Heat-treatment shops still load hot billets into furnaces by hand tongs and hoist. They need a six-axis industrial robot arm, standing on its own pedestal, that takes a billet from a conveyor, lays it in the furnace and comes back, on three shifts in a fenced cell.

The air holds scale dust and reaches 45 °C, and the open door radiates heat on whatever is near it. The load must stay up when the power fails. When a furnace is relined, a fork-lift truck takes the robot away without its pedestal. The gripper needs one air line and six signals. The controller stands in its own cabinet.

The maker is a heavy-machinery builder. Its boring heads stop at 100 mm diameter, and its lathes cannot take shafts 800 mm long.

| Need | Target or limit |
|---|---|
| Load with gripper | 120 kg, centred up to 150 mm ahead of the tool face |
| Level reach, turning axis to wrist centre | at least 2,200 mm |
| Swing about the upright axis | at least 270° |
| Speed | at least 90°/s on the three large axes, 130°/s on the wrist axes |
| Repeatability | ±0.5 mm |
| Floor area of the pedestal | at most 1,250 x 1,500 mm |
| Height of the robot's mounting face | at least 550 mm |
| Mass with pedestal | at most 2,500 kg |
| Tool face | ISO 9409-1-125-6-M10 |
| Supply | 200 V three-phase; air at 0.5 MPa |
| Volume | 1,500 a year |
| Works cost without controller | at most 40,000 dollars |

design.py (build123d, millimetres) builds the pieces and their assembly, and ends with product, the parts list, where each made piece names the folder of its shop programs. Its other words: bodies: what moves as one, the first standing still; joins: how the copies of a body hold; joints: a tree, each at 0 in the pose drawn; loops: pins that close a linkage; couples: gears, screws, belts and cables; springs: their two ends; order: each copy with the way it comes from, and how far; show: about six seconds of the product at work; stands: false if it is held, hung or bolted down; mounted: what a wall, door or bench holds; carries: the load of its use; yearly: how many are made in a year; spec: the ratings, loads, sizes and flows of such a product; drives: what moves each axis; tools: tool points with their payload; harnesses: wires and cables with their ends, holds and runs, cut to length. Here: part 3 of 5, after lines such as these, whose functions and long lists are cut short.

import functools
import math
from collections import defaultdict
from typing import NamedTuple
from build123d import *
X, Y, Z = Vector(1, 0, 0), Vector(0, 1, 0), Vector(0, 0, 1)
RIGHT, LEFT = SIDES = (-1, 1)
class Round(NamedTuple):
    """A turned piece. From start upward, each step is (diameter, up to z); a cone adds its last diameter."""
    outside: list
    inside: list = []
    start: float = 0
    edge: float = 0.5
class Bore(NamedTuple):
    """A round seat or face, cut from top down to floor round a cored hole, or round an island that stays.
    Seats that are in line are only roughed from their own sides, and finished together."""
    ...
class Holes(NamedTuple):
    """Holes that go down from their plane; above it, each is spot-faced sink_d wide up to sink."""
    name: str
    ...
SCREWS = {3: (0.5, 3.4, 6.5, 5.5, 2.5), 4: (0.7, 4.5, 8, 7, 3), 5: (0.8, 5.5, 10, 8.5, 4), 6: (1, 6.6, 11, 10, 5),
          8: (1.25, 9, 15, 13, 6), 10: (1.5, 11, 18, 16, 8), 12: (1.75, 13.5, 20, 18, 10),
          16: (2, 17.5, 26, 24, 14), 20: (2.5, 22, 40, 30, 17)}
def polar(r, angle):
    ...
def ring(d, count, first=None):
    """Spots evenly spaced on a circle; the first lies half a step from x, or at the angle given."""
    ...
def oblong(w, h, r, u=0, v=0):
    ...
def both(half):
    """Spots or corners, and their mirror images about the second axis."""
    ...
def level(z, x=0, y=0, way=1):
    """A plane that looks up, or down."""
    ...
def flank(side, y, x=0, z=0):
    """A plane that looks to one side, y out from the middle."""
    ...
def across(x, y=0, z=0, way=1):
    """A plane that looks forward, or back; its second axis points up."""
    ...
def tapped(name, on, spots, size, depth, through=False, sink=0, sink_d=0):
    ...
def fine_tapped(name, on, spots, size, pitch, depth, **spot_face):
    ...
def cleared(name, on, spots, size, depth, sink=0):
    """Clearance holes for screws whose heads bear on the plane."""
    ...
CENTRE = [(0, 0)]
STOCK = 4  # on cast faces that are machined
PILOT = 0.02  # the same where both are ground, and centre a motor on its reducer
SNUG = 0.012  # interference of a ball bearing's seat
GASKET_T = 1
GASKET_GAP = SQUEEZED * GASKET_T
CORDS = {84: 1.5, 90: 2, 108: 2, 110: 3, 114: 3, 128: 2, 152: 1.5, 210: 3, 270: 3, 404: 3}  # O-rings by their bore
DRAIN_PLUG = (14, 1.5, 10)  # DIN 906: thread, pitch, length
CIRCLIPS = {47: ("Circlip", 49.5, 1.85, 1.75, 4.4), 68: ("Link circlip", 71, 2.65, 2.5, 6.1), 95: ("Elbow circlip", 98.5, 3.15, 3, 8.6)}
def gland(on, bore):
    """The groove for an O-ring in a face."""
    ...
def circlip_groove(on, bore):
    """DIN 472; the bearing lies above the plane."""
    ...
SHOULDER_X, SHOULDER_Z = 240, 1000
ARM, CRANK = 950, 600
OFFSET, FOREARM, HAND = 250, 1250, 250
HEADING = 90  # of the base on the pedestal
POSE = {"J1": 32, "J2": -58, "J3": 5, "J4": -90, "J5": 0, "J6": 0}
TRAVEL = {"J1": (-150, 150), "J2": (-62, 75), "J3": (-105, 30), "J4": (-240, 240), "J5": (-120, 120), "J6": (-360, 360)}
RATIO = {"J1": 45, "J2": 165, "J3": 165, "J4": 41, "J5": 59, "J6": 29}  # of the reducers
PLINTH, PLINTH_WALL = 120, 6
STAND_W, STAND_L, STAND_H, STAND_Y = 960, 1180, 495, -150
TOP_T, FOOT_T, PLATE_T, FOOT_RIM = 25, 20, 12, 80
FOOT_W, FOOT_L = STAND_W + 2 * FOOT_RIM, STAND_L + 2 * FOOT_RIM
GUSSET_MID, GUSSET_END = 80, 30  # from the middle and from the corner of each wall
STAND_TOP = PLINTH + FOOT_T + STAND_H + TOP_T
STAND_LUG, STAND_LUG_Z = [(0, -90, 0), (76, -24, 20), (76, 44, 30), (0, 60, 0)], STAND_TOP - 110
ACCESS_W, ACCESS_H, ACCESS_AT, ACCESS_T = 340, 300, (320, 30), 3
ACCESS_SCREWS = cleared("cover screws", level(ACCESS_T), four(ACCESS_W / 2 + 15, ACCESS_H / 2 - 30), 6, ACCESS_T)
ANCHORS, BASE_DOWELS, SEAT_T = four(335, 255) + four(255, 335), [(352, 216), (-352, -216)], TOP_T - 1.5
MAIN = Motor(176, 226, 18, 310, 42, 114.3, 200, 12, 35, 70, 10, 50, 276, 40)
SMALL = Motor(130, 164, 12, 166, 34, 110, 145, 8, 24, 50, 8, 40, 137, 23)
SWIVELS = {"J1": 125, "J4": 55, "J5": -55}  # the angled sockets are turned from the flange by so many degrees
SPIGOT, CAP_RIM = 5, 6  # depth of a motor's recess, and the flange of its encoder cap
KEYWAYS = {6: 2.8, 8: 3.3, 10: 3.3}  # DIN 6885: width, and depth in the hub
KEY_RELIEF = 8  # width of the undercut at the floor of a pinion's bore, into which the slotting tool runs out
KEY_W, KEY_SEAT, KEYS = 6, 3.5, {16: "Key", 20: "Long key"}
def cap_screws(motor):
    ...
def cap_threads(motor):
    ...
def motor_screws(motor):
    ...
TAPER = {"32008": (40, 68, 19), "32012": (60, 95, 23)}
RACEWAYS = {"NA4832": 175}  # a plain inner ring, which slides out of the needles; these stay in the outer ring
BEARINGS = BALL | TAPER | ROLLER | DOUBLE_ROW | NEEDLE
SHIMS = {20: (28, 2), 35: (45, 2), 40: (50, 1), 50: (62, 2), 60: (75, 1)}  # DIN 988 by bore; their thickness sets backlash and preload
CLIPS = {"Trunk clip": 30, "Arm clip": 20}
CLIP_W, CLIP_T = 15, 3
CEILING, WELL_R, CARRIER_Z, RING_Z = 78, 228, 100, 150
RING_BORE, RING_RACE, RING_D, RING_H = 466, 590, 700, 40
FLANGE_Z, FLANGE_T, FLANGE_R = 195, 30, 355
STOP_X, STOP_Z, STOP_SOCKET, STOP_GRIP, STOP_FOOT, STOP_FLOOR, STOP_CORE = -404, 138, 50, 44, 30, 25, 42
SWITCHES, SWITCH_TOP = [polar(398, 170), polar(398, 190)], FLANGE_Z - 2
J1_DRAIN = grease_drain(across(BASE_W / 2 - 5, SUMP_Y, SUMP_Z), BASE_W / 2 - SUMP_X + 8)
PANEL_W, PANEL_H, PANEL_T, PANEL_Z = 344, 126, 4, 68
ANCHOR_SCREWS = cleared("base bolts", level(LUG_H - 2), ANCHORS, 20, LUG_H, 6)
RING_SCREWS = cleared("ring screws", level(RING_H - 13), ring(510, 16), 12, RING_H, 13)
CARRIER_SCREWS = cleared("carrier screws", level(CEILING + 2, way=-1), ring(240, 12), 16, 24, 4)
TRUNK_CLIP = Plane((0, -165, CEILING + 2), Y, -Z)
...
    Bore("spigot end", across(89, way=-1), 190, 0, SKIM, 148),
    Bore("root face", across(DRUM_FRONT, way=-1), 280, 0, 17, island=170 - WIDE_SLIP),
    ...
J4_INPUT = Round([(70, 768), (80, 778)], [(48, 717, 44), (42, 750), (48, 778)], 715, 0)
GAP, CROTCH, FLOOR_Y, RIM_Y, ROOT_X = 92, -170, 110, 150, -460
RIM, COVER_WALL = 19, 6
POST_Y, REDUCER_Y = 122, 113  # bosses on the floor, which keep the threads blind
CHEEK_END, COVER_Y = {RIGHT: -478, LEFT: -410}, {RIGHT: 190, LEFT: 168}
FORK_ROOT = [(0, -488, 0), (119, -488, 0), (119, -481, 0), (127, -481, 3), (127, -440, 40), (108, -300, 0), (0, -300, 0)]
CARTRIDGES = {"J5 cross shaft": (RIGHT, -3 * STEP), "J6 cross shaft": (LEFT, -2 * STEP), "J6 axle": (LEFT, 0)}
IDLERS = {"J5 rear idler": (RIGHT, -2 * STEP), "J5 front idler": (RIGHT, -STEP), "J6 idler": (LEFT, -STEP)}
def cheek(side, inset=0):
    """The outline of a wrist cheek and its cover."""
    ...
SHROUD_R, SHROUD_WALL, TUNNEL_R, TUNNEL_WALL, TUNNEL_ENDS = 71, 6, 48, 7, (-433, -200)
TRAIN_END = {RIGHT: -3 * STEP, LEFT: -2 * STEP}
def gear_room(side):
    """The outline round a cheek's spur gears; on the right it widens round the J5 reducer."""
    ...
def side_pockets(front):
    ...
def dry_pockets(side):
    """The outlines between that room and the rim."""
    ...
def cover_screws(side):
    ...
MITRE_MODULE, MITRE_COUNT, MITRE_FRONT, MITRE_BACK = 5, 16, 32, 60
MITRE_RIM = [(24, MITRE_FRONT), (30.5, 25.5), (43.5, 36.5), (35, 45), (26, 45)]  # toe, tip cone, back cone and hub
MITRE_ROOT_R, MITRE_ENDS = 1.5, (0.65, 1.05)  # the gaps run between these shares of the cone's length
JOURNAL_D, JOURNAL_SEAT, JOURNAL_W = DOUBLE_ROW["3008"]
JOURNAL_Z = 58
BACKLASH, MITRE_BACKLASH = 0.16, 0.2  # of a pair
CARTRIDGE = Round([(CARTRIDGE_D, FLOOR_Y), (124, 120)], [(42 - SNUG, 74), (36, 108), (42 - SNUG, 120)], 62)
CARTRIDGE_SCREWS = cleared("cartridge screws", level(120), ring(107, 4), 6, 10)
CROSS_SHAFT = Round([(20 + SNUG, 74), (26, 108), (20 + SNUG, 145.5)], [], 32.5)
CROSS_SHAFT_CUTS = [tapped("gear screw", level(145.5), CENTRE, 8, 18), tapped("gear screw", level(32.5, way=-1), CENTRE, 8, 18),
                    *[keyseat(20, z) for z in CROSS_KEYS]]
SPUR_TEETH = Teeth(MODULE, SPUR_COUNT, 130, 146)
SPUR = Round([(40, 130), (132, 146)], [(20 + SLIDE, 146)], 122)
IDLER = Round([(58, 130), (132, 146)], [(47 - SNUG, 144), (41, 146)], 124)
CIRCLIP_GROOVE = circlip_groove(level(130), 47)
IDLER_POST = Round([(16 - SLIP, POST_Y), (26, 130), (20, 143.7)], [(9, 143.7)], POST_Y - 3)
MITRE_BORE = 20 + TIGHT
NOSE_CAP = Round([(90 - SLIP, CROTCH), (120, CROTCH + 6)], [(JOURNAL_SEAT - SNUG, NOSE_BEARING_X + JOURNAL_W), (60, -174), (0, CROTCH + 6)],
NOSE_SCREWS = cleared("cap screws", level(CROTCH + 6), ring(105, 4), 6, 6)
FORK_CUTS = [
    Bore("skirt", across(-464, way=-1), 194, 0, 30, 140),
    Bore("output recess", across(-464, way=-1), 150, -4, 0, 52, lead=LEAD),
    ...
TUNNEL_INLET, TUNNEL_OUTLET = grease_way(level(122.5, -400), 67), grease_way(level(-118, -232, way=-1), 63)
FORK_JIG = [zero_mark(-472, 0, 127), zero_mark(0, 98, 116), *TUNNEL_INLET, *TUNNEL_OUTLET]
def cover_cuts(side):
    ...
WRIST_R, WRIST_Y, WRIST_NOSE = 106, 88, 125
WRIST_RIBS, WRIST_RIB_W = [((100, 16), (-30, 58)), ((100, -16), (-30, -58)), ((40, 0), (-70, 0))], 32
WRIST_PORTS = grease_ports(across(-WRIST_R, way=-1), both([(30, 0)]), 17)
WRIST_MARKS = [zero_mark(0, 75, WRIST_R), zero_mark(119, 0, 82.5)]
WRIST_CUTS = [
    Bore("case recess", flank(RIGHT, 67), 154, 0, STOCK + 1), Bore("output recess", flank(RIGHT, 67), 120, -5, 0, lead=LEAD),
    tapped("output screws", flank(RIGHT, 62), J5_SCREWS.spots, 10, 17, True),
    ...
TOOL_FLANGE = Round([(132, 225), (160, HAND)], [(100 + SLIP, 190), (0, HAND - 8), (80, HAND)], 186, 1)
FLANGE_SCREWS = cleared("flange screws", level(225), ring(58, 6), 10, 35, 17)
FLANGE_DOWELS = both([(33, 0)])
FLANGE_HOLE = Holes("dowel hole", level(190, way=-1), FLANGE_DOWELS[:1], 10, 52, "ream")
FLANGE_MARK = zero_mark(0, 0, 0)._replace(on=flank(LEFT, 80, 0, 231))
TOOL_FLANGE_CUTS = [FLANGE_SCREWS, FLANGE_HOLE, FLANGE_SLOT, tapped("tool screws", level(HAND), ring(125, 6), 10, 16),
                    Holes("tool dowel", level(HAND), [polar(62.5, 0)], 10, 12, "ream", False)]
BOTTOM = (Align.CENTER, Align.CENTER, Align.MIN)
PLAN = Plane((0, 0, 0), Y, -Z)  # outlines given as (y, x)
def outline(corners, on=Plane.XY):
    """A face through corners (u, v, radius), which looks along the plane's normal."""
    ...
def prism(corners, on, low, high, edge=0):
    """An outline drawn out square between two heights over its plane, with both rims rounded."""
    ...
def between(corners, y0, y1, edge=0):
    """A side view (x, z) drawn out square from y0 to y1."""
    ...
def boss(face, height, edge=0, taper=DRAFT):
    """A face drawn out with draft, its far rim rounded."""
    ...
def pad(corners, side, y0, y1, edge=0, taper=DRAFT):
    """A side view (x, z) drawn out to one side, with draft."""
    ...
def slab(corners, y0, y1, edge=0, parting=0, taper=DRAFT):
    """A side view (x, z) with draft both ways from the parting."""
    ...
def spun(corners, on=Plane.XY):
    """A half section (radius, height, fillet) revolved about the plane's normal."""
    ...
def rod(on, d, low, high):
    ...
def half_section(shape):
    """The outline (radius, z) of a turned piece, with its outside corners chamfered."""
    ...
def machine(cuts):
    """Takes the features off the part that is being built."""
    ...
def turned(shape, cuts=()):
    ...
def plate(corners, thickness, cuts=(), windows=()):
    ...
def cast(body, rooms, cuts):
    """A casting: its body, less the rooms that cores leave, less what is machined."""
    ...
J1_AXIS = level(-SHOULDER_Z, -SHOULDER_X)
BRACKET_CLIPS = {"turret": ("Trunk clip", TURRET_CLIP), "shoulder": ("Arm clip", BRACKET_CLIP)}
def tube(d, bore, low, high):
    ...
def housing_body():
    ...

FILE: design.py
@functools.cache
def housing_rooms():
    with BuildPart() as channel:
        add(prism(both(CHANNEL_PLAN), PLAN, -160, 120))
        add(between([(-135, 78, 0), (-100, 78, 0), (-90, 104, 10), (135, 104, 0), (135, 190, 0), (-135, 190, 0)], -130, 130), mode=Mode.SUBTRACT)
        add(between(oblong(46, 48, 8, -522, 50), -60, 60), mode=Mode.SUBTRACT)
        add(between(oblong(56, 20, 6, HOUSING_CLIP.origin.X, HOUSING_CLIP.origin.Z + 10), -110, 110), mode=Mode.SUBTRACT)
        for side in SIDES:
            add(Solid.make_cone(62, 72, 46, flank(side, SEAT_BOSS_Y)), mode=Mode.SUBTRACT)
        add(between(STRIKER, -130, -48), mode=Mode.SUBTRACT)
        add(prism(oblong(112, 150, 14, 0, -30), across(0), 40, 120))
    axis = across(0, 0, OFFSET)
    with BuildPart() as drum:
        add(spun([(0, -150, 0), (35, -150, 0), (35, -104, 0), (120, -104, 10), (120, 82, 10), (80, 82, 0), (80, 130, 0), (0, 130, 0)], axis))
        for angle in range(0, 360, 60):
            add(prism(oblong(70, 36, 17, 122), Plane(axis.location * Rot(0, 0, angle)), -110, 90), mode=Mode.SUBTRACT)
    return [channel.part, drum.part, rod(flank(LEFT, 0), 84, -135, 135), rod(flank(LEFT, 0, -CRANK), 40, -110, 110)]


def make_elbow_housing():
    return cast(housing_body(), housing_rooms(), HOUSING_CUTS + HOUSING_JIG)


def make_nameplate():
    return plate(NAMEPLATE, NAMEPLATE_T, [NAMEPLATE_SCREWS])


@functools.cache
def gear_case_body():
    joint, depth = across(DRUM_REAR + STOCK, way=-1), DRUM_REAR - MOTOR_X + 2 * STOCK
    with BuildPart() as body:
        add(boss(outline(both(GEAR_CASE), joint), depth, 8))
        add(between(CASE_SLOPE, -200, 200), mode=Mode.INTERSECT)
    return body.part


@functools.cache
def gear_case_rooms():
    with BuildPart() as room:
        add(rod(across(0, way=-1), 176, 110, CASE_FLOOR))
        for pocket, floor in CASE_POCKETS:
            add(prism(both(pocket), across(0, way=-1), 110, floor))
        for y, z in SIDE_MOTORS:
            add(rod(across(0, y, z, -1), 88, 110, 270))
        add(spun([(0, 198, 0), (44, 198, 0), (44, CASE_FLOOR, 0), (37, CASE_FLOOR, 0), (37, 270, 0), (0, 270, 0)], across(0, 0, -LOW_MOTOR_R, -1)))
    return [room.part]


def make_gear_case():
    return cast(gear_case_body(), gear_case_rooms(), [*GEAR_CASE_CUTS, CASE_OUTLET])


@functools.cache
def neck_body():
    with BuildPart() as body:
        add(spun([(0, NECK_START - 5, 0), (44, NECK_START - 3, 0), (44.5, 256, 0), (NECK_D / 2, 270, 8), (NECK_D / 2, -NECK_X, 0), (0, -NECK_X, 0)]))
        add(slab(oblong(NECK_W, 20, 0, 0, 256), -NECK_H / 2, NECK_H / 2) & prism(oblong(NECK_W + 4, NECK_H + 1, 12), Plane.XY, 200, 300))
        add(slab(oblong(SMALL.side, 22, 0, 0, -NECK_X - 6), -SMALL.side / 2, SMALL.side / 2) & rod(Plane.XY, SMALL.corners + 2, 400, 500))
    return body.part


def neck_rooms():
    return [rod(Plane.XY, NECK_BORE, NECK_START - 20, 20 - NECK_X)]


def make_motor_neck():
    return cast(neck_body(), neck_rooms(), NECK_CUTS)


@functools.cache
def forearm_body():
    with BuildPart() as body:
        add(spun(TUBE_OUTSIDE, across(0)))
        add(slab(TUBE_PAD, -34, 34, 6, taper=3))
    return body.part


def forearm_rooms():
    return [spun(TUBE_INSIDE, across(0))]


def make_forearm():
    return cast(forearm_body(), forearm_rooms(), TUBE_CUTS + TUBE_JIG)


def make_drive_shaft(which):
    shape, seat = DRIVE_SHAFTS[which]
    return turned(shape, [seat])


def make_stub(which):
    return gear(STUBS[which], SPLINES[which], cuts=[STUB_NECKS[which]])


# ---------------------------------------------------------------- gears


def gap_flank(module, count, backlash, steps):
    """One side of an involute tooth gap of 20 degrees, from root to beyond the tip: (radius, degrees from the gap's middle)."""
    pitch = module * count / 2
    base, root, tip = pitch * math.cos(math.radians(20)), pitch - 1.25 * module, pitch + 1.15 * module
    unrolled = lambda r: math.tan(math.acos(base / max(r, base))) - math.acos(base / max(r, base))
    half = (math.pi * module / 2 + backlash) / (2 * pitch) - unrolled(pitch)
    return [(r, math.degrees(half + unrolled(r))) for r in (root + (tip - root) * k / steps for k in range(steps + 1))]


def keyway(width, bore, low, high):
    """The slot in a hub: width, reach from the axis, from z, to z."""
    return width, round(bore) / 2 + KEYWAYS[width], low, high


def cut_keyway(width, reach, low, high):
    add(prism(oblong(reach, width, 0, reach / 2), Plane.XY, low, high), mode=Mode.SUBTRACT)


def gear(shape, teeth, slot=None, cuts=()):
    side = gap_flank(teeth.module, teeth.count, BACKLASH / 2, 6)
    with BuildLine() as gap:
        near = Spline(*[polar(r, -a) for r, a in side])
        far = Spline(*[polar(r, a) for r, a in side])
        Line(near @ 0, far @ 0)
        Line(near @ 1, far @ 1)
    cutter = Solid.extrude(level(teeth.low) * Face(gap.wire()), Z * (teeth.high - teeth.low))
    with BuildPart() as wheel:
        add(turned(shape, cuts))
        if slot:
            cut_keyway(*slot)
        with PolarLocations(0, teeth.count, 180 / teeth.count):
            add(cutter, mode=Mode.SUBTRACT)
    return wheel.part


def cut_spline(teeth, low, high):
    """The splined hole that slides on such teeth."""
    pitch, step = teeth.module * teeth.count / 2, 360 / teeth.count
    side = [(r, a) for r, a in gap_flank(teeth.module, teeth.count, BACKLASH / 2 - SPLINE_PLAY, 8) if r > pitch - 0.7 * teeth.module][::3]
    flanks = [[polar(r, (k + 0.5) * step + s * a) for r, a in side[::s]] for k in range(teeth.count) for s in SIDES]
    edges = [edge for here, following in zip(flanks, flanks[1:] + flanks[:1])
             for edge in (Edge.make_three_point_arc(*here), Edge.make_line(here[-1], following[0]))]
    add(Solid.extrude(level(low) * Face(Wire(edges)), Z * (high - low)), mode=Mode.SUBTRACT)


def pinion(shape, teeth, motor, *cuts):
    """Shape, teeth, keyway and grooves of a pinion on a motor's shaft."""
    (_, floor), (_, mouth) = shape.inside[1:]
    slot = keyway(motor.key, motor.shaft, floor + KEY_RELIEF, mouth)
    relief = Bore("keyway relief", level(floor + KEY_RELIEF), math.ceil(math.hypot(motor.key, 2 * slot[1])) + 0.5, -KEY_RELIEF, 0, motor.shaft)
    return shape, teeth, slot, [relief, *cuts]


def puller_threads(teeth):
    return tapped("puller", level(teeth.high), both([(teeth.module * teeth.count // 3, 0)]), 8, teeth.high - teeth.low, True)


J6_PINION_TEETH = J6_WHEEL_TEETH._replace(count=J6_PINION_COUNT)
GEARS = {
    "J1 wheel": (J1_WHEEL, J1_WHEEL_TEETH, None, [J1_WHEEL_SCREWS]),
    "J4 wheel": (J4_WHEEL, J4_WHEEL_TEETH, keyway(KEY_W, 50, J4_WHEEL.start, 152), [puller_threads(J4_WHEEL_TEETH)]),
    "J5 wheel": (J5_WHEEL, J5_WHEEL_TEETH, keyway(KEY_W, 35, J5_WHEEL.start, 188), [puller_threads(J5_WHEEL_TEETH)]),
    "J6 wheel": (J6_WHEEL, J6_WHEEL_TEETH, keyway(KEY_W, 20, J6_WHEEL.start, 226), [puller_threads(J6_WHEEL_TEETH)]),
    "J1 pinion": pinion(J1_PINION, J1_PINION_TEETH, MAIN, hob_room(J1_PINION_TEETH, J1_PINION_TEETH.high, 19)),
    "J4 pinion": pinion(J4_PINION, J4_WHEEL_TEETH._replace(count=PINION_COUNT), SMALL),
    "J5 pinion": pinion(J5_PINION, J5_WHEEL_TEETH._replace(count=PINION_COUNT), SMALL),
    "J6 pinion": pinion(J6_PINION, J6_PINION_TEETH, SMALL, hob_room(J6_PINION_TEETH, J6_PINION_TEETH.high, 19)),
    "Spur gear": (SPUR, SPUR_TEETH, keyway(KEY_W, 20, SPUR.start, 146), []),
    "Idler gear": (IDLER, SPUR_TEETH, None, [CIRCLIP_GROOVE])}


def make_j1_wheel():
    return gear(*GEARS["J1 wheel"])


def make_j4_wheel():
    return gear(*GEARS["J4 wheel"])


def make_j5_wheel():
    return gear(*GEARS["J5 wheel"])


def make_j6_wheel():
    return gear(*GEARS["J6 wheel"])


def make_j1_pinion():
    return gear(*GEARS["J1 pinion"])


def make_j4_pinion():
    return gear(*GEARS["J4 pinion"])


def make_j5_pinion():
    return gear(*GEARS["J5 pinion"])


def make_j6_pinion():
    return gear(*GEARS["J6 pinion"])


def make_spur_gear():
    return gear(*GEARS["Spur gear"])


def make_idler_gear():
    return gear(*GEARS["Idler gear"])


def back_cone(share):
    """The plane across a mitre gear's tooth gap, at a share of the way from the apex to the heel."""
    return Plane((0, 0, share * MITRE_MODULE * MITRE_COUNT), (1, 0, -1), (1, 0, 1))


def mitre_flank(share):
    """One side of the gap in that plane: the corner at the root, and the involute."""
    side = [polar(r * share, a) for r, a in gap_flank(MITRE_MODULE, MITRE_COUNT * math.sqrt(2), MITRE_BACKLASH / 2, 4)]
    return Vector(side[0]), Edge.make_spline([Vector(p) for p in side[1:]])


def mitre_gap(share):
    root, involute = mitre_flank(share)
    ends = [involute @ 0, root, involute @ 1]
    foot, corner, tip = (Vector(p.X, -p.Y) for p in ends)
    with BuildLine() as gap:
        add([involute, involute.mirror(Plane.XZ)])
        FilletPolyline(*ends[:2], corner, foot, radius=MITRE_ROOT_R * share)
        Line(ends[2], tip)
    return back_cone(share) * gap.wire()


def mitre(hub, spline=None):
    """A straight mitre gear with its apex at the origin, keyed or splined."""
    cutter = Solid.make_loft([mitre_gap(share) for share in MITRE_ENDS], True)
    with BuildPart() as wheel:
        add(spun([(r, z, 0) for r, z in MITRE_RIM + hub]))
        if spline:
            cut_spline(spline, MITRE_FRONT, JOURNAL_Z + JOURNAL_W)
        else:
            cut_keyway(*keyway(KEY_W, MITRE_BORE, MITRE_FRONT, MITRE_BACK))
        with PolarLocations(0, MITRE_COUNT, 180 / MITRE_COUNT):
            add(cutter, mode=Mode.SUBTRACT)
    return wheel.part


def make_mitre_gear():
    return mitre([(MITRE_RIM[-1][0], MITRE_BACK), (MITRE_BORE / 2, MITRE_BACK), (MITRE_BORE / 2, MITRE_FRONT)])


def make_splined_mitre_gear(spline):
    """With a journal for its bearing, and a lead-in at each end of the spline."""
    shoulder, end, journal = JOURNAL_Z - SHIMS[JOURNAL_D][1], JOURNAL_Z + JOURNAL_W, (JOURNAL_D + SNUG) / 2
    mouth = spline.module * (spline.count + 4) / 2
    return mitre([(MITRE_RIM[-1][0], shoulder), (journal, shoulder), (journal, end - 1), (journal - 0.5, end),
                  (mouth, end), (mouth - 3, end - 3), (mouth - 3, MITRE_FRONT + 3), (mouth, MITRE_FRONT)], spline)


# ---------------------------------------------------------------- wrist


@functools.cache
def fork_body():
    with BuildPart() as body:
        for side in SIDES:
            add(pad(cheek(side, -3), side, 0, RIM_Y + STOCK))
        add(spun(FORK_ROOT, across(0)))
    return body.part


@functools.cache
def fork_rooms():
    gap = prism(oblong(2 * GAP, 400, 22, 0, CROTCH + 2 + 200), PLAN, -140, 140)
    (rear, front), outside = TUNNEL_ENDS, 2 * (TUNNEL_R + TUNNEL_WALL)
    with BuildPart() as dry:
        add(prism(oblong(172, 176, 44), across(0), -424, front - 2, 10))
        add(spun([(76, -450, 6), (98, -450, 6), (98, -410, 0), (76, -410, 0)], across(0)))
        add(rod(across(0), outside, -460, front), mode=Mode.SUBTRACT)
        add(between(oblong(40, 56, 0, front - 20), 0, FLOOR_Y), mode=Mode.SUBTRACT)
        for side in SIDES:
            add(rod(flank(side, 0, TRAIN_END[side]), outside - 2, 0, FLOOR_Y), mode=Mode.SUBTRACT)
            for pocket in dry_pockets(side):
                add(between(pocket, *sorted((side * (FLOOR_Y + 3), side * 175))))
        for window in side_pockets(front - 14):  # they hold the core, and let its sand out
            add(between(window, -FLOOR_Y - 3, FLOOR_Y + 3))
        for port, _ in (TUNNEL_INLET, TUNNEL_OUTLET):
            add(rod(port.on, 24, -port.depth, 0), mode=Mode.SUBTRACT)
    with BuildPart() as inside:
        add(spun([(0, -500, 0), (70, -500, 0), (70, -464, 0), (26, -464, 0), (26, rear, 0), (TUNNEL_R, rear, 3), (TUNNEL_R, front, 2),
                  (40, front, 0), (40, -150, 0), (0, -150, 0)], across(0)))
        for side in SIDES:
            add(rod(flank(side, 0, TRAIN_END[side]), 2 * TUNNEL_R - 2, 0, 61))
            add(between(gear_room(side), *sorted((side * (FLOOR_Y + 3), side * 175)), 3))
        for port, _ in (TUNNEL_INLET, TUNNEL_OUTLET):
            add(rod(port.on, 12, -port.depth - 12, 1 - port.depth))
        for side, x in IDLERS.values():
            add(rod(flank(side, 0, x), 36, FLOOR_Y, POST_Y + STOCK - 0.5), mode=Mode.SUBTRACT)
        add(rod(flank(RIGHT, 0), 200, FLOOR_Y, REDUCER_Y + STOCK - 0.5), mode=Mode.SUBTRACT)
        for side, x in CARTRIDGES.values():
            add(rod(flank(side, 0, x), 80, 60, 130))
        add(rod(flank(RIGHT, 0), 140, 60, 130))
    return [gap, dry.part, inside.part]


def make_wrist_fork():
    return cast(fork_body(), fork_rooms(), FORK_CUTS + FORK_JIG)


def cover_slope(side, wall=0):
    """A cover's rear end slopes down to the forearm."""
    top, low, end = side * (COVER_Y[side] + 5 - wall), side * (RIM_Y + 9 - wall), CHEEK_END[side]
    return prism([(0, 200, 0), (top, 200, 0), (top, end + 150, 0), (low, end - 10, 0), (0, end - 10, 0)], PLAN, -150, 150)


def cover_body(side):
    return pad(cheek(side), side, RIM_Y + GASKET_GAP - STOCK, COVER_Y[side], (COVER_Y[side] - RIM_Y) * 0.35, 2) & cover_slope(side)


def cover_rooms(side):
    return [pad(room, side, RIM_Y + GASKET_GAP - STOCK, COVER_Y[side] - COVER_WALL, 3, 3) & cover_slope(side, COVER_WALL)
            for room in (gear_room(side), *dry_pockets(side))]


def make_deep_cover():
    return cast(cover_body(RIGHT), cover_rooms(RIGHT), cover_cuts(RIGHT))


def make_flat_cover():
    return cast(cover_body(LEFT), cover_rooms(LEFT), cover_cuts(LEFT))


def gasket(side):
    return plate(cheek(side), GASKET_T, [cleared("screws", level(GASKET_T), cover_screws(side).spots, 6, GASKET_T)], [gear_room(side)])


def make_long_gasket():
    return gasket(RIGHT)


def make_short_gasket():
    return gasket(LEFT)


def make_cartridge():
    return turned(CARTRIDGE, [CARTRIDGE_SCREWS])


def make_cross_shaft():
    return turned(CROSS_SHAFT, CROSS_SHAFT_CUTS)


def make_idler_post():
    return turned(IDLER_POST)


def make_nose_cap():
    return turned(NOSE_CAP, [NOSE_SCREWS])


@functools.cache
def wrist_body():
    crown = between([(-75, -100, 30), (20, -124, 120), (112, -84, 0), (112, 84, 0), (20, 124, 120), (-75, 100, 30)], -90, 90)
    with BuildPart() as body:
        add(spun([(0, -WRIST_Y, 0), (WRIST_R, -WRIST_Y, 10), (WRIST_R, WRIST_Y, 10), (0, WRIST_Y, 0)], Plane((0, 0, 0), -X, Y)))
        add(spun([(0, 20, 0), (86, 20, 0), (82, WRIST_NOSE + STOCK, 0), (0, WRIST_NOSE + STOCK, 0)], across(0)))
        for root, tip in WRIST_RIBS:
            along = Vector(tip) - Vector(root)
            for way in (Z, -Z):
                add(boss(outline(oblong(along.length, WRIST_RIB_W, 8, along.length / 2), Plane(root, along, way)), 130) & crown)
    return body.part


@functools.cache
def wrist_rooms():
    drum = spun([(0, -46, 0), (90, -46, 12), (90, 62, 12), (51, 62, 0), (51, 110, 0), (0, 110, 0)], Plane((0, 0, 0), -X, Y))
    return [drum, rod(across(0), 114, 58, 150), rod(flank(RIGHT, 67 + STOCK), 156, 0, 30)]


def make_wrist_housing():
    return cast(wrist_body(), wrist_rooms(), [*WRIST_CUTS, WRIST_PORTS, *WRIST_MARKS])


def make_tool_flange():
    return turned(TOOL_FLANGE, [*TOOL_FLANGE_CUTS, FLANGE_MARK])


# ---------------------------------------------------------------- bought parts


def make_screw(size, length):
    """ISO 4762."""
    _, _, _, head, socket = SCREWS[size]
    with BuildPart() as screw:
        add(spun([(r, z, 0) for r, z in half_section(Round([(size, 0), (head, size)], [], -length, size / 14))]))
        with BuildSketch(level(size)):
            RegularPolygon(socket / 2, 6, major_radius=False)
        extrude(amount=-0.55 * size, mode=Mode.SUBTRACT)
    return screw.part


def make_washer(bore, outside, thickness):
    return tube(outside, bore, 0, thickness)


def make_shim(bore):
    outside, thickness = SHIMS[bore]
    return make_washer(bore + 0.1, outside - 0.2, thickness)


def hexagon(flats):
    return [(*spot, 0.5) for spot in ring(flats / math.cos(math.pi / 6), 6)]


def make_nut(size, flats, height):
    return plate(hexagon(flats), height, [Holes("thread", level(height), CENTRE, size, height)])


def make_circlip(bore):
    """DIN 472, as it lies in its groove."""
    _, groove, _, thickness, breadth = CIRCLIPS[bore]
    r = groove / 2
    with BuildPart() as circlip:
        with BuildSketch():
            Circle(r)
            with Locations((0, -0.2 * breadth)):
                Circle(r - 0.8 * breadth, mode=Mode.SUBTRACT)
            with Locations(both([polar(r - 0.85 * breadth, -73)])):
                Circle(0.6 * breadth)
                Circle(0.25 * breadth, mode=Mode.SUBTRACT)
            Rectangle(0.3 * r, groove, align=(Align.CENTER, Align.MAX), mode=Mode.SUBTRACT)
        extrude(amount=thickness)
    return circlip.part


def make_drain_plug():
    size, _, length = DRAIN_PLUG
    with BuildPart() as plug:
        add(turned(Round([(size, 0)], [], -length, 0.8)))
        with BuildSketch():
            RegularPolygon(size / 4, 6, major_radius=False)
        extrude(amount=-length / 2, mode=Mode.SUBTRACT)
    return plug.part


def make_key(length):
    with BuildPart() as key:
        with BuildSketch():
            SlotOverall(length, KEY_W)
        extrude(amount=KEY_W)
    return key.part


def race(code, play=0):
    """The steps along which a bearing's rings meet; balls and rollers count to the inner ring, needles to the outer."""
    bore, outside, width = BEARINGS[code]
    if code in RACEWAYS:
        return [(RACEWAYS[code] + play, width)]
    low, high = (bore + (outside - bore) * share + play for share in ((0.5, 0.8) if code in TAPER else (0.4, 0.7)))
    return [(low, width, high)] if code in TAPER else [(low, (width - 2 * play) / 4), (high, (3 * width + 2 * play) / 4), (low, width)]


def make_outer_ring(code):
    _, outside, width = BEARINGS[code]
    return turned(Round([(outside, width)], race(code, 0.1)))


def make_inner_ring(code):
    bore, _, width = BEARINGS[code]
    return turned(Round(race(code), [(bore, width)]))


def make_seal(shaft, outside, width):
    """DIN 3760, open toward -z."""
    r, rim = shaft / 2, outside / 2
    return spun([(u, v, 0) for u, v in [(rim, 0), (rim, width), (r + 1.5, width), (r + 1.5, width - 2), (r, 2), (r + 1.5, 0.5),
                                        (r + 3, 0.5), (r + 3, width - 2), (rim - 2, width - 2), (rim - 2, 0)]])


def make_guide_strip():
    with BuildPart() as strip:
        add(tube(STRIP_GROOVE.island + 2 * STRIP_T, STRIP_GROOVE.island, -STRIP_W / 2, STRIP_W / 2))
        with Locations((CAN_BORE / 2, 0)):
            Box(20, 4, 20, mode=Mode.SUBTRACT)
    return strip.part


def make_dowel(d, length):
    return turned(Round([(d, length)], edge=d / 10))


def make_o_ring(bore):
    with BuildPart() as seal:
        Torus((bore + CORDS[bore]) / 2, CORDS[bore] / 2)
    return seal.part


def octagon(flats, r=6):
    return [(*spot, r) for spot in ring(flats / math.cos(math.pi / 8), 8)]


def socket_height(motor):
    return motor.plug / 2 + 5.5


def sockets(motor):
    """The mouths of a motor's angled power and encoder sockets, with their diameters."""
    swivel = Pos(motor.side / 2 + socket_height(motor), 0, motor.sockets) * Rot(motor.swivel, 0, 0)
    return [(Plane(swivel * level(-30, 0, y, -1).location), d) for y, d in ((-motor.plug / 2 - 2.5, motor.plug), (16, 17))]


def motor_stations(motor):
    """Where the stator ends, the brake ends, and the rotor's diameter."""
    return motor.length - 64, motor.length - 14, motor.side // 2


def make_motor(motor):
    """Frame and wound stator."""
    stator, brake, rotor = motor_stations(motor)
    with BuildPart() as frame:
        extrude(outline(oblong(motor.side, motor.side, 0)), motor.flange)
        Cylinder(motor.corners / 2, motor.flange, align=BOTTOM, mode=Mode.INTERSECT)
        add(rod(Plane.XY, motor.spigot - PILOT, 1 - SPIGOT, 0))
        add(prism(octagon(motor.side - 6), Plane.XY, motor.flange, stator))
        add(prism(octagon(motor.side - 2), Plane.XY, stator, motor.length))
        for mouth, d in sockets(motor):
            add(rod(mouth, d, -16, 0))
            high = socket_height(motor) + d / 2 + 4
            add(prism(oblong(high, d + 3, 5, d / 2 + 1 - high / 2), mouth, -42, -16))
        add(turned(Round([(motor.shaft + 0.1, 36), (rotor + 2, stator), (motor.side - 26, brake), (20.1, motor.length)], [], -SPIGOT, 0)), mode=Mode.SUBTRACT)
        machine([motor_screws(motor), cap_threads(motor)])
    return frame.part


def shaft_thread(motor):
    return tapped("draw bolt", level(-motor.reach, way=-1), CENTRE, 8, 22)


def make_rotor(motor):
    stator, _, rotor = motor_stations(motor)
    with BuildPart() as shaft:
        add(turned(Round([(motor.shaft, 37), (rotor, stator - 1), (20, motor.length + 16)], [], -motor.reach), [shaft_thread(motor)]))
        add(prism(oblong(6, motor.key, 0, motor.shaft / 2), level(KEY_RELIEF - motor.reach), 0, motor.key_length))
    return shaft.part


def make_brake(motor):
    stator, brake, _ = motor_stations(motor)
    d = motor.side - 26
    return turned(Round([(d - 6, stator + 8), (d - 20, stator + 13), (d - 6, stator + 20), (d, brake)], [(21, brake)], stator + 2))

def make_encoder(motor):
    return turned(Round([(84, motor.length + 6), (74, motor.length + 28)], [(20.1, motor.length + 18), (0, motor.length + 28)], motor.length))


def make_motor_cap(motor):
    with BuildPart() as cap:
        extrude(outline(octagon(motor.side - 2), level(motor.length)), CAP_RIM)
        add(boss(outline(octagon(motor.side - 8, 24), level(motor.length)), motor.cap, 7, 4))
        add(rod(level(motor.length), motor.side - 26, 0, motor.cap - 4), mode=Mode.SUBTRACT)
        machine([cap_screws(motor)])
    return cap.part


J1_CARRIER_THREADS = tapped("carrier", level(CARRIER_Z, way=-1), CARRIER_SCREWS.spots, 16, 30)
J1_INPUT_THREADS = tapped("wheel", level(J1_WHEEL.start), J1_WHEEL_SCREWS.spots, 8, 10, True)
J4_CASE_THREADS = tapped("case", level(TIP, way=-1), TIP_SPOTS, 8, 20, True)
J6_CARRIER_THREADS = tapped("flange", level(190), FLANGE_SCREWS.spots, 10, 18)
J6_CARRIER_DOWELS = FLANGE_HOLE._replace(on=level(190), spots=FLANGE_DOWELS, depth=14)
J5_INPUT_THREAD, J6_INPUT_THREAD, J6_INPUT_KEY, J5_INPUT_KEY = CROSS_SHAFT_CUTS
RING_THREADS = tapped("turret", level(FLANGE_Z - RING_Z), TURRET_SPOTS, 12, 26)


def make_sleeve(shape, slot):
    """The input sleeve of a reducer."""
    with BuildPart() as sleeve:
        add(turned(shape))
        cut_keyway(*slot)
    return sleeve.part


def make_j4_input():
    with BuildPart() as sleeve:
        add(turned(J4_INPUT))
        cut_spline(SPLINES["Outer"], J4_INPUT.start, J4_INPUT.inside[1][1])
    return sleeve.part


def make_slewing_inner_ring():
    return turned(Round([(RING_RACE - 0.1, RING_H - 3), (550, RING_H)], [(RING_BORE, RING_H)], edge=1), [RING_SCREWS])


def make_slewing_outer_ring():
    top = FLANGE_Z - RING_Z
    return turned(Round([(RING_D, top)], [(RING_RACE, top)], top - RING_H, 1), [RING_THREADS])


def make_clip(d):
    with BuildPart() as clip:
        add(rod(across(0, 0, d / 2 + CLIP_T), d + 2 * CLIP_T, -CLIP_W / 2, CLIP_W / 2))
        add(plate(oblong(CLIP_W, d / 2 + 17, 0, 0, d / 4 + 8.5), CLIP_T, [cleared("screw", level(CLIP_T), [(0, d / 2 + 10)], 6, CLIP_T)]))
        add(rod(across(0, 0, d / 2 + CLIP_T), d, -CLIP_W, CLIP_W), mode=Mode.SUBTRACT)
    return clip.part


def make_buffer(d, height, stud):
    return turned(Round([(stud, 0), (d, height)], [], -10, 1.2))


def make_grease_nipple():
    with BuildPart() as nipple:
        add(turned(Round([(6, 0), (4.5, 7), (6.5, 10, 4)], [(1.5, 10)], -5.5, 0)))
        with BuildSketch():
            RegularPolygon(4.5, 6, major_radius=False)
            Circle(2, mode=Mode.SUBTRACT)
        extrude(amount=3.5)
    return nipple.part


def make_grommet():
    return turned(Round([(GROMMET_D + 4, -TURRET_WALL), (GROMMET_D, 0), (GROMMET_D + 8, 3)], [(GROMMET_D - 6, 3)], -TURRET_WALL - 2))


def make_limit_switch(length):
    return turned(Round([(12, 0)], [], -length))


LID_THREAD = tapped("lid", level(4), CENTRE, 4, 12)
LID_SCREW = cleared("lid", level(10), CENTRE, 4, 6, 6)


def make_battery_case():
    with BuildPart() as case:
        add(plate(oblong(108, 108, 8), 4, [BATTERY_SCREWS]))
        add(prism(oblong(BATTERY_HOLE - 2, BATTERY_HOLE - 2, 14), Plane.XY, -BATTERY_DEPTH, 0))
        machine([Holes("cells", level(4), CELL_SPOTS, CELL_D + 0.4, CELL_L), LID_THREAD])
    return case.part


def make_battery_lid():
    with BuildPart() as lid:
        add(boss(outline(oblong(84, 98, 12), level(4)), 12, 3, 4))
        machine([LID_SCREW])
    return lid.part


def make_cell():
    return turned(Round([(CELL_D, CELL_L - 1.5), (9, CELL_L)]))


def make_socket(use):
    """A bulkhead housing, with the pegs for the hood's latches."""
    _, length, _ = SOCKETS[use]
    with BuildPart() as socket:
        add(plate(oblong(length + 34, 43, 4), 4, [socket_screws(length)]))
        add(prism(oblong(length + 14, 43, 5), Plane.XY, 4, 29))
        for end in SIDES:
            add(rod(flank(LEFT, 0, end * (length / 2 - 8), 16), 7, -28, 28))
        add(prism(oblong(length, 34, 2), Plane.XY, 0, 29), mode=Mode.SUBTRACT)
        add(make_insert(use), mode=Mode.SUBTRACT)
    return socket.part


def make_insert(use):
    _, length, blocks = SOCKETS[use]
    with BuildPart() as insert:
        add(prism(oblong(length, 34, 2), Plane.XY, -INSERT_TAIL, 26))
        add(prism(oblong(length + 5, 20, 0), Plane.XY, 14, 18))
        for x, columns, rows, pitch, d in blocks:
            with Locations(level(26, x)), GridLocations(7.3, pitch, columns, rows):
                Hole(d / 2, 8)
    return insert.part


INSERT_TAIL, AIR_TAIL, SOCKET_TAIL = 8, 22, 15
PIPE_THREAD = fine_tapped("G1/4", level(13), CENTRE, 13.157, 1.337, 11)  # ISO 228


def make_air_union():
    """G1/4 inside the hexagon, and a push-in mouth for 8 mm hose at the end of its M16x1 body."""
    with BuildPart() as union:
        extrude(outline(hexagon(19)), 13)
        add(rod(Plane.XY, PORT_D, -AIR_TAIL, 0))
        add(turned(Round([(8, -3.5), (6, 13)], [], -AIR_TAIL, 0)), mode=Mode.SUBTRACT)
        machine([PIPE_THREAD])
    return union.part


def make_tool_socket():
    """M12, A-coded, to IEC 61076-2-101, with an M16x1.5 body."""
    return turned(Round([(PORT_D, 0), (20, 4)], [], -SOCKET_TAIL, 0.4),
                  [Bore("room for the plug", level(4), 12, -9, 0, island=8.4), Holes("contacts", level(4), ring(5.5, 7) + CENTRE, 0.9, 8)])


def make_standoff():
    with BuildPart() as post:
        with BuildSketch():
            RegularPolygon(2.75, 6, major_radius=False)
        extrude(amount=STANDOFF)
        add(rod(Plane.XY, 3, -PANEL_T, 0))
        add(rod(Plane.XY, 3, 1, STANDOFF), mode=Mode.SUBTRACT)
    return post.part



STAND = Pos(0, STAND_Y, 0)
BASE = Pos(0, 0, STAND_TOP - TOP_T + SEAT_T) * Rot(0, 0, HEADING)
TURRET = BASE * Rot(0, 0, POSE["J1"]) * Pos(SHOULDER_X, 0, SHOULDER_Z)
LOWER_ARM = TURRET * Rot(0, POSE["J2"], 0)
ROCKER = TURRET * Rot(0, -POSE["J3"], 0)
LINK = ROCKER * Pos(-CRANK, 0, 0) * Rot(0, POSE["J2"] + POSE["J3"], 0)
HOUSING = LOWER_ARM * Pos(0, 0, ARM) * Rot(0, -POSE["J2"] - POSE["J3"], 0)
TUBE = HOUSING * Pos(0, 0, OFFSET)
FORK = TUBE * Pos(FOREARM, 0, 0) * Rot(POSE["J4"], 0, 0)
WRIST = FORK * Rot(0, -POSE["J5"], 0)
TOOL = WRIST * Rot(POSE["J6"], 0, 0)


def at(frame, on, turn=0):
    return frame * on.location * Rot(0, 0, turn)


def point(place, *local):
    return [round(v, 3) for v in (place * Pos(*local or (0, 0, 0))).position]


def way(place, local=Z):
    return [round(v, 6) for v in (place * Pos(local)).position - place.position]


# ---------------------------------------------------------------- order of assembly

PLACES, BODIES = defaultdict(list), defaultdict(list, base=[])
JOINS, JOINTS, COUPLES, LOOPS, SPRINGS, HOLDS, MOTORS, OVERTRAVEL = [], [], [], [], [], {}, {}, {}


def upcoming(piece):
    """The name of the next copy of a piece."""
    return f"{piece}-{len(PLACES[piece]) + 1}"


def new_copy(piece, body, place):
    BODIES[body].append(upcoming(piece))
    PLACES[piece].append(place)
    return BODIES[body][-1]


def hinge(on, moves, place, name=None, **more):
    JOINTS.append({"name": name or moves, "type": "hinge", "on": on, "moves": moves, "at": point(place), "axis": way(place), **more})


def axis(name, on, moves, place, **after):
    """A driven axis; its range holds once the axes in after stand at those angles."""
    more = {"after": {other: angle - POSE[other] for other, angle in after.items()}} if after else {}
    hinge(on, moves, place, name, range=[end - POSE[name] for end in TRAVEL[name]], **more)


def couple(follows, drive, ratio, *copies, **more):
    COUPLES.append({"follows": follows, "drive": drive, "ratio": ratio, "between": list(copies), **more})


def meshed(turn, count, other, line=0):
    """How far a gear is turned to mesh with one that is turned by turn and sees it along line."""
    return line + 180 + 180 / other - (turn - line) * count / other


class Bench:
    """Steps of assembly. A piece comes in along its own z, over travel; from below, if that is negative."""

    def __init__(self, name=None):
        self.name, self.steps = name, []

    def step(self, copies, place, travel, local=Z):
        if isinstance(travel, list):
            self.steps.append({"put": copies, "path": [way(place, Vector(move)) for move in travel]})
        elif self.steps:
            self.steps.append({"put": copies, "from": way(place, local * math.copysign(1, travel)), "travel": abs(travel)})
        else:
            self.steps.append({"put": copies})

    def put(self, piece, body, place, travel=100, local=Z, **joins):
        name = new_copy(piece, body, place)
        self.step([name], place, travel, local)
        JOINS.extend([name, other, how] for how, others in joins.items() for other in ([others] if isinstance(others, str) else others))
        return name

    def several(self, piece, body, frame, spots, travel, aside=0):
        """Like pieces in one step; with aside, each half first comes in from its own side."""
        for side in SIDES if aside else [0]:
            names = [new_copy(piece, body, frame * Pos(spot)) for spot in spots if side * spot[1] >= 0]
            self.step(names, frame, [(0, 0, travel), (0, side * aside, 0)] if aside else travel)

    def unit(self, place, travel, *parts):
        """A bought unit: (piece, body), or (piece, body, place) for a part that stands turned."""
        names = [new_copy(piece, body, (own or [place])[0]) for piece, body, *own in parts]
        self.step(names, place, travel)
        return names

    def mount(self, group, place, travel, local=Z):
        self.steps.append({"group": group.name, "steps": group.steps})
        self.step(["@" + group.name], place, travel, local)

    def screws(self, body, frame, holes, length, lift=0, aside=0):
        self.several(f"Screw M{holes.screw}x{length}", body, at(frame, holes.on.offset(lift)), holes.spots, length + holes.sink + 2, aside)

    def screw(self, body, place, size, length, travel=0):
        self.put(f"Screw M{size}x{length}", body, place, length + 2 + travel)

    def bearing(self, code, place, travel, outer, seat, inner, shaft=None):
        rings = self.unit(place, travel, (f"Bearing {code} outer ring", outer), (f"Bearing {code} inner ring", inner))
        JOINS.extend([ring, other, "press"] for ring, other in zip(rings, (seat, shaft)) if other)

    def clip(self, hold, piece, body, place, screw=12):
        name = self.put(piece, body, place, 30)
        self.screws(body, place, cleared("clip", level(CLIP_T), clip_spot(piece), 6, CLIP_T), screw)
        HOLDS[hold] = {"by": name, "at": point(place, 0, 0, CLIPS[piece] / 2 + CLIP_T), "along": way(place, X)}

    def o_ring(self, body, frame, groove, travel=80):
        self.put(f"O-ring {groove.island}", body, at(frame, groove.on.offset(groove.floor / 2)), travel)

    def shim(self, bore, body, place, z, travel):
        self.put(f"Shim {bore}", body, place * Pos(0, 0, z), travel)

    def ports(self, body, frame, holes, pieces=("Grease nipple", "Sealing screw")):
        for piece, spot in zip(pieces, holes.spots):
            self.put(piece, body, at(frame, holes.on) * Pos(spot), 20)

    def circlip(self, body, frame, groove, holder, travel):
        self.put(CIRCLIPS[groove.cored][0], body, at(frame, groove.on.offset(-CIRCLIPS[groove.cored][3])), travel, snap=holder)

    def switch(self, use, body, frame):
        seat, out = SWITCH_SEATS[use]
        OVERTRAVEL[use] = self.put("Short limit switch", body, at(frame, seat.offset(out)), 45), at(frame, seat.offset(out))
        self.put("Switch nut", body, at(frame, seat), 20)

    def key(self, body, shaft, seat, travel=10):
        self.put(KEYS[seat.w], body, at(shaft, seat.on), travel)

    def end_screw(self, body, place):
        self.put("Large washer", body, place, 30)
        self.screw(body, place * Pos(0, 0, 2), 8, 16)

    def motor(self, joint, motor, body, place, rotor=None):
        size = "Main" if motor is MAIN else "Wrist"
        names = self.unit(place, 120, (f"{joint if joint in SWIVELS else size} motor", body), (f"{size} rotor", f"{joint} rotor", rotor or place),
                          (f"{size} brake", body), (f"{size} encoder", body), ("Black motor cap" if joint == "J5" else f"{size} motor cap", body))
        self.screws(body, place, cap_screws(motor), 12)
        hinge(body, f"{joint} rotor", place)
        MOTORS[joint] = motor._replace(swivel=SWIVELS.get(joint, 0)), place, names


def weld_pedestal(line):
    beams = []
    beams.append(line.put("Plinth beam", "base", at(STAND, across(0, (PLINTH - FOOT_L) / 2, PLINTH / 2))))
    rails = [line.put("Plinth rail", "base", at(STAND, Plane((s * (FOOT_W - PLINTH) / 2, 0, PLINTH / 2), X * s, Y)), weld=beams) for s in SIDES]
    beams.append(line.put("Plinth beam", "base", at(STAND, across(0, (FOOT_L - PLINTH) / 2, PLINTH / 2)), 100, X, weld=rails))
    foot = line.put("Foot plate", "base", at(STAND, level(PLINTH)), weld=beams + rails)
    walls = []
    for turn, piece in ((0, "End wall"), (180, "End wall"), (90, "Access wall"), (270, "Side wall")):
        out, width = (STAND_W, STAND_L) if turn % 180 else (STAND_L, STAND_W)
        face = STAND * Rot(0, 0, turn) * flank(RIGHT, out / 2, 0, PLINTH + FOOT_T).location
        walls.append(line.put(piece, "base", face * Pos(0, STAND_H / 2, -PLATE_T), weld=[foot] + walls[:2] * bool(turn % 180)))
        for x, in both([(GUSSET_MID,), (width / 2 - GUSSET_END,)]):
            line.put("Gusset", "base", at(face, Plane((x + PLATE_T / 2, 0, 0), Z, -X)), 100, X, weld=[foot, walls[-1]])
        if turn % 180:
            line.put("Stand lug", "base", at(face, Plane((FOOT_T / 2, STAND_LUG_Z - PLINTH - FOOT_T, 0), Z, -X)), 100, X, weld=walls[-1])
    line.put("Top plate", "base", at(STAND, level(STAND_TOP - TOP_T)), weld=walls)


def install(line, robot):
    """The robot is built and wired on an open stand, and then lifted on to its pedestal."""
    for spot in BASE_DOWELS:
        line.put("Base dowel", "base", BASE * Pos(*spot, -SEAT_T), 50, press="Top plate-1")
    line.mount(robot, BASE, 100)
    line.several("Base washer", "base", at(BASE, ANCHOR_SCREWS.on), ANCHORS, 80, 300)
    line.several("Screw M20x60", "base", at(BASE, ANCHOR_SCREWS.on.offset(3)), ANCHORS, 128, 300)
    cover = at(STAND, across(STAND_W / 2, 0, PLINTH + FOOT_T + STAND_H / 2)) * Pos(ACCESS_AT)
    line.put("Access cover", "base", cover, 30)
    line.screws("base", cover, ACCESS_SCREWS, 12)


def build_j1(line):
    upright = at(TURRET, J1_AXIS)
    drive = Bench("J1 drive")
    _, carrier, sleeve = drive.unit(upright, 100, ("J1 reducer case", "turret"), ("J1 reducer carrier", "base", BASE), ("J1 reducer input", "J1 input"))
    for body, groove in zip(("turret", "base"), J1_GLANDS):
        drive.o_ring(body, upright, groove)
    drive.put("J1 wheel", "J1 input", upright)
    drive.screws("J1 input", upright, J1_WHEEL_SCREWS, 25)
    turret = Bench("turret")
    casting = turret.put("Turret", "turret", TURRET)
    turret.put("Pipe seal", "turret", at(upright, level(254)), -100, press=casting)
    turret.mount(drive, upright, -100)
    turret.screws("turret", upright, J1_CASE_SCREWS, 45)
    turret.ports("turret", TURRET, J1_INLET)

    base = line.put("Base", "base", BASE)
    line.put("Cable pipe", "base", BASE, press=base)
    line.ports("base", BASE, J1_DRAIN[1], ["Drain plug"])
    line.clip("base", "Trunk clip", "base", at(BASE, TRUNK_CLIP))
    seat = at(BASE, level(RING_Z))
    line.unit(seat, 160, ("Slewing inner ring", "base"), ("Slewing outer ring", "turret", at(upright, level(RING_Z))))
    line.screws("base", seat, RING_SCREWS, 45)
    line.mount(turret, BASE, 220)
    line.screws("turret", TURRET, TURRET_SCREWS, 50, aside=400)
    line.several("Flange washer", "turret", at(TURRET, FRONT_SCREWS.on), FRONT_SCREWS.spots, 20, 400)
    line.screws("turret", TURRET, FRONT_SCREWS, 50, 2.5, 400)
    line.screws("base", BASE, CARRIER_SCREWS, 45)
    line.put("Stop pin", "base", BASE * Pos(STOP_X, 0), 160, press=base)
    line.several("Limit switch", "base", at(BASE, level(SWITCH_TOP)), SWITCHES, 30)
    line.several("Switch nut", "base", at(BASE, level(STOP_Z)), SWITCHES, 56)
    for s in SIDES:
        dog = at(upright, level(FLANGE_Z + DOG_T * (s < 0), way=s))
        line.put("Stop dog", "turret", dog, 60, Vector(polar(1, 2 * DOG_STEP)))
        for holes, length in zip(DOG_CUTS, DOG_SCREWS.values()):
            line.screws("turret", dog, holes, length)
    for use in ("J2", "J3"):
        line.switch(use, "turret", TURRET)
    line.put("Stop buffer", "turret", at(TURRET, CRANK_STOP_AT), 30)
    line.put("Arm buffer", "turret", at(TURRET, BUMPER_AT), 30)
    for s in SIDES:
        line.put("Grommet", "turret", at(TURRET, flank(s, CHEEK_OUT, GROMMET_X, GROMMET_Z)), 30)
    axis("J1", "base", "turret", at(BASE, level(RING_Z + RING_H / 2)))
    hinge("turret", "J1 input", at(upright, level(170)))
    couple("J1 input", "J1", RATIO["J1"], sleeve, carrier, unit=True)


def fit_geared_motor(line, joint, motor, body, frame, seat, spot, wheel, drive, bolt):
    """A motor with its pinion; frame is the wheel's place, seat the motor's."""
    shape, teeth, *_ = GEARS[f"{joint} pinion"]
    place = frame * Pos(spot) * Rot(0, 0, meshed(0, wheel.count, teeth.count, math.degrees(math.atan2(spot[1], spot[0]))))
    face = shape.inside[1][1] + motor.reach
    bench, turning = Bench(f"{joint} motor"), f"{joint} rotor"
    bench.motor(joint, motor, body, seat, place * Pos(0, 0, face))
    bench.o_ring(body, seat, gland(Plane.XY, round(motor.spigot)), -100)
    neck = frame * Pos(spot)
    if joint == "J6":
        bench.put("Motor neck", body, neck, -100)
        bench.screws(body, seat, motor_screws(motor), 25)
        bench.o_ring(body, neck, gland(level(-MOTOR_X), NECK_SPIGOT), -30)
    if joint in PINION_BEARINGS:
        code, z = PINION_BEARINGS[joint]
        spindle = Bench(f"{joint} pinion")
        name = spindle.put(f"{joint} pinion", turning, place)
        spindle.bearing(code, neck * Pos(0, 0, z), 230, body, None, turning, name)
        bench.mount(spindle, place, -240)
    else:
        name = bench.put(f"{joint} pinion", turning, place, -200)
    bench.screw(turning, at(place, level(shape.inside[0][1], way=-1)), 8, bolt, shape.inside[0][1] - shape.start)
    line.mount(bench, seat, [(0, 0, 190), polar(400, 90 - J1_MOTOR_ANGLE)] if joint == "J1" else 280)
    if joint == "J6":
        line.several("Screw M8x25", body, at(neck, NECK_SCREWS.on), NECK_SCREWS.spots, 230)
    else:
        line.screws(body, seat, motor_screws(motor), 35 if motor is MAIN else 25)
    couple(turning, drive, -wheel.count / teeth.count, name, f"{joint} wheel-1")


def build_shoulder(line):
    fit_geared_motor(line, "J1", MAIN, "turret", at(TURRET, J1_AXIS), at(TURRET, J1_MOTOR_AT), polar(J1_MOTOR_R, J1_MOTOR_ANGLE), J1_WHEEL_TEETH, "J1 input", 110)
    bracket = at(TURRET, BRACKET_AT)
    holder = Bench("cable bracket")
    holder.put("Cable bracket", "turret", bracket)
    for hold, (clip, on) in BRACKET_CLIPS.items():
        holder.clip(hold, clip, "turret", at(bracket, on), 16)
        holder.put("Clip nut", "turret", at(bracket, on) * level(-BRACKET_T, *clip_spot(clip)[0], -1).location, 30)
    line.mount(holder, bracket, 30)
    line.screws("turret", bracket, BRACKET_SCREWS, 12)

    crank = Bench("crank")
    hub = crank.put("Crank", "crank", ROCKER)
    crank.put("V-ring", "crank", at(ROCKER, flank(LEFT, 0)), -60, press=hub)
    # Each ring of the needle bearing is pressed home on its own casting; the crank then slides into the arm without force
    needles = at(LOWER_ARM, flank(LEFT, NEEDLE_Y))
    crank.put("Bearing NA4832 inner ring", "crank", needles, -60, press=hub)
    crank.ports("crank", ROCKER, CRANK_DRAIN[1], ["Drain plug"])
    arm = Bench("lower arm")
    cup = arm.put("Lower arm", "lower arm", LOWER_ARM)
    arm.switch("corner", "lower arm", LOWER_ARM)
    arm.put("Bearing NA4832 outer ring", "lower arm", needles, 150, press=cup)
    arm.ports("lower arm", LOWER_ARM, NEEDLE_PORT[1])
    arm.ports("lower arm", LOWER_ARM, ARM_DRAIN[1], ["Drain plug"])
    for hold, on in zip(("arm foot", "arm head"), ARM_CLIPS):
        arm.clip(hold, "Arm clip", "lower arm", at(LOWER_ARM, on))
    for piece, on in (("Heel buffer", HEEL_AT), *(("Stop buffer", on) for on in BACK_STOPS)):
        arm.put(piece, "lower arm", at(LOWER_ARM, on), 30)
    arm.mount(crank, TURRET, 360, Y)
    line.mount(arm, TURRET, 520)

    for s, joint, body, frame in ((RIGHT, "J2", "lower arm", LOWER_ARM), (LEFT, "J3", "crank", ROCKER)):
        out, driven = at(TURRET, flank(s, 0)), at(frame, flank(s, 0))
        seat = at(TURRET, Plane((0, s * MOTOR_Y, 0), -Z, Y * s))
        drive = Bench(f"{joint} drive")
        _, carrier, sleeve = drive.unit(out, 180, ("Shoulder reducer case", "turret"), ("Shoulder reducer carrier", body, driven),
                                        ("Shoulder reducer input", f"{joint} rotor", seat * Pos(0, 0, -MOTOR_Y)))
        for holder, groove in zip(("turret", body), SHOULDER_GLANDS):
            drive.o_ring(holder, out, groove)
        line.mount(drive, out, 180)
        line.screws(body, driven, OUTPUT_SCREWS, 120)
        lid = line.put("Motor plate", "turret", out)
        line.screws("turret", out, PLATE_SCREWS, 60)
        line.put("Input seal", "turret", out * Pos(0, 0, INPUT_SEAL_Y), 40, press=lid)
        line.ports("turret", out, PLATE_INLET)
        line.o_ring("turret", seat, gland(Plane.XY, round(MAIN.spigot)))
        line.motor(joint, MAIN, "turret", seat)
        line.screws("turret", seat, motor_screws(MAIN), 35)
        couple(f"{joint} rotor", joint, -RATIO[joint], sleeve, carrier, unit=True)
    axis("J2", "turret", "lower arm", at(TURRET, flank(LEFT, -CASE_Y)), J3=-3)
    axis("J3", "turret", "crank", at(TURRET, flank(RIGHT, -CASE_Y)), J2=38)


def build_elbow(line):
    link = Bench("link")
    bar = link.put("Link", "link", LINK)
    for z, body in ((0, "crank"), (ARM, "forearm")):
        for s in SIDES:
            link.circlip("link", LINK, circlip_groove(flank(s, LINK_BEARING_Y, 0, z), 68), bar, 50)
            link.bearing("32008", at(LINK, flank(s, LINK_BEARING_Y, 0, z)), 50, "link", bar, body)
            link.put("Link seal", "link", at(LINK, flank(-s, -LINK_Y, 0, z)), -30, press=bar)  # lip outward, so that old grease can leave
    for port in LINK_PORTS[1::2]:
        link.ports("link", LINK, port)
    line.mount(link, LINK, 400)
    elbow = Bench("elbow")
    housing = elbow.put("Elbow housing", "forearm", HOUSING)
    elbow.clip("elbow", "Arm clip", "forearm", at(HOUSING, HOUSING_CLIP))
    for k, s in enumerate(SIDES, 1):
        elbow.put("End cap", "forearm", at(HOUSING, flank(s, 0)), 60, press=housing)
        elbow.circlip("forearm", HOUSING, circlip_groove(flank(s, ELBOW_BEARING_Y), 95), housing, 60)
        elbow.bearing("32012", at(HOUSING, flank(s, ELBOW_BEARING_Y)), 60, "forearm", housing, "lower arm", f"Elbow pin-{k}")
        elbow.put("Elbow seal", "forearm", at(HOUSING, flank(-s, -HOUSING_Y)), -30, press=housing)
    line.mount(elbow, LOWER_ARM, 300)
    for s in SIDES:
        pin = at(LOWER_ARM, flank(s, 0, 0, ARM))
        stub = Bench(upcoming("Elbow pin").lower())
        stub.put("Elbow pin", "lower arm", pin)
        stub.shim(60, "lower arm", pin, ELBOW_PIN.outside[0][1] - SHIMS[60][1], -40)
        line.mount(stub, pin, 140)
        line.screws("lower arm", pin, ELBOW_PIN_SCREWS, 20)
        line.ports("lower arm", pin, ELBOW_PIN_PORT[1])
        seat = at(HOUSING, flank(s, NAMEPLATE_Y, *NAMEPLATE_AT))
        line.put("Nameplate", "forearm", seat, 20)
        line.screws("forearm", seat, NAMEPLATE_SCREWS, 8)
    for body, frame in (("crank", ROCKER), ("forearm", HOUSING)):
        pin, cap = at(frame, flank(LEFT, 0, -CRANK)), at(frame, flank(RIGHT, 0, -CRANK))
        line.put("Link pin", body, pin, 220)
        line.screws(body, pin, LINK_PIN_SCREWS, 16)
        line.shim(40, body, cap, LINK_CAP.start - SHIMS[40][1], 100)
        line.put("Link cap", body, cap, 140)
        line.screw(body, cap * Pos(0, 0, 84), 16, 55, 70)
    hinge("lower arm", "forearm", at(HOUSING, flank(RIGHT, 0)), "elbow")
    hinge("crank", "link", at(LINK, flank(RIGHT, 0)))
    LOOPS.append({"between": ["link", "forearm"], "at": point(LINK, 0, 0, ARM), "axis": way(LINK, Y)})


SHAFTS = at(TUBE, across(0), 180)
REAR = at(TUBE, across(0, way=-1))


def fit_cartridge(wrist, body, turn):
    """A cross shaft on two bearings, with a mitre gear inside and a spur gear outside."""
    side, x = CARTRIDGES[body]
    seat, shaft = at(FORK, flank(side, 0, x)), at(FORK, flank(side, 0, x), turn)
    bench = Bench(body)
    sleeve = bench.put("Cartridge", "fork", seat)
    bench.bearing("6004", seat * Pos(0, 0, 62), -30, "fork", sleeve, body, upcoming("Cross shaft"))
    spindle = bench.put("Cross shaft", body, shaft)
    bench.bearing("6004", seat * Pos(0, 0, 108), 60, "fork", sleeve, body, spindle)
    gears = []
    for piece, washer, key, end in (("Mitre gear", MITRE_BACK, J6_INPUT_KEY, level(MITRE_FRONT, way=-1)), ("Spur gear", 120, J5_INPUT_KEY, level(146))):
        stage, travel = (bench, -50) if piece == "Mitre gear" else (wrist, 50)
        stage.shim(20, body, shaft, washer, travel)
        stage.key(body, shaft, key)
        gears.append(stage.put(piece, body, shaft, travel))
        stage.end_screw(body, at(shaft, end))
        if stage is bench:
            wrist.o_ring("fork", seat, gland(level(FLOOR_Y), 90))
            wrist.mount(bench, seat, 160)
            wrist.screws("fork", seat, CARTRIDGE_SCREWS, 20)
    hinge("fork", body, shaft * Pos(0, 0, 90))
    return gears


def fit_idler(wrist, body, turn):
    side, x = IDLERS[body]
    seat = at(FORK, flank(side, 0, x), turn)
    wrist.put("Idler post", "fork", seat, 60)
    bench = Bench(body)
    wheel = bench.put("Idler gear", body, seat)
    bench.bearing("6204", at(seat, CIRCLIP_GROOVE.on), -30, body, wheel, "fork")
    bench.circlip(body, seat, CIRCLIP_GROOVE, wheel, -20)
    wrist.mount(bench, seat, 40)
    wrist.put("Large washer", "fork", seat * Pos(0, 0, 144), 30)
    wrist.screw("fork", seat * Pos(0, 0, 146), 8, 40)
    hinge("fork", body, seat * Pos(0, 0, 137))
    return wheel
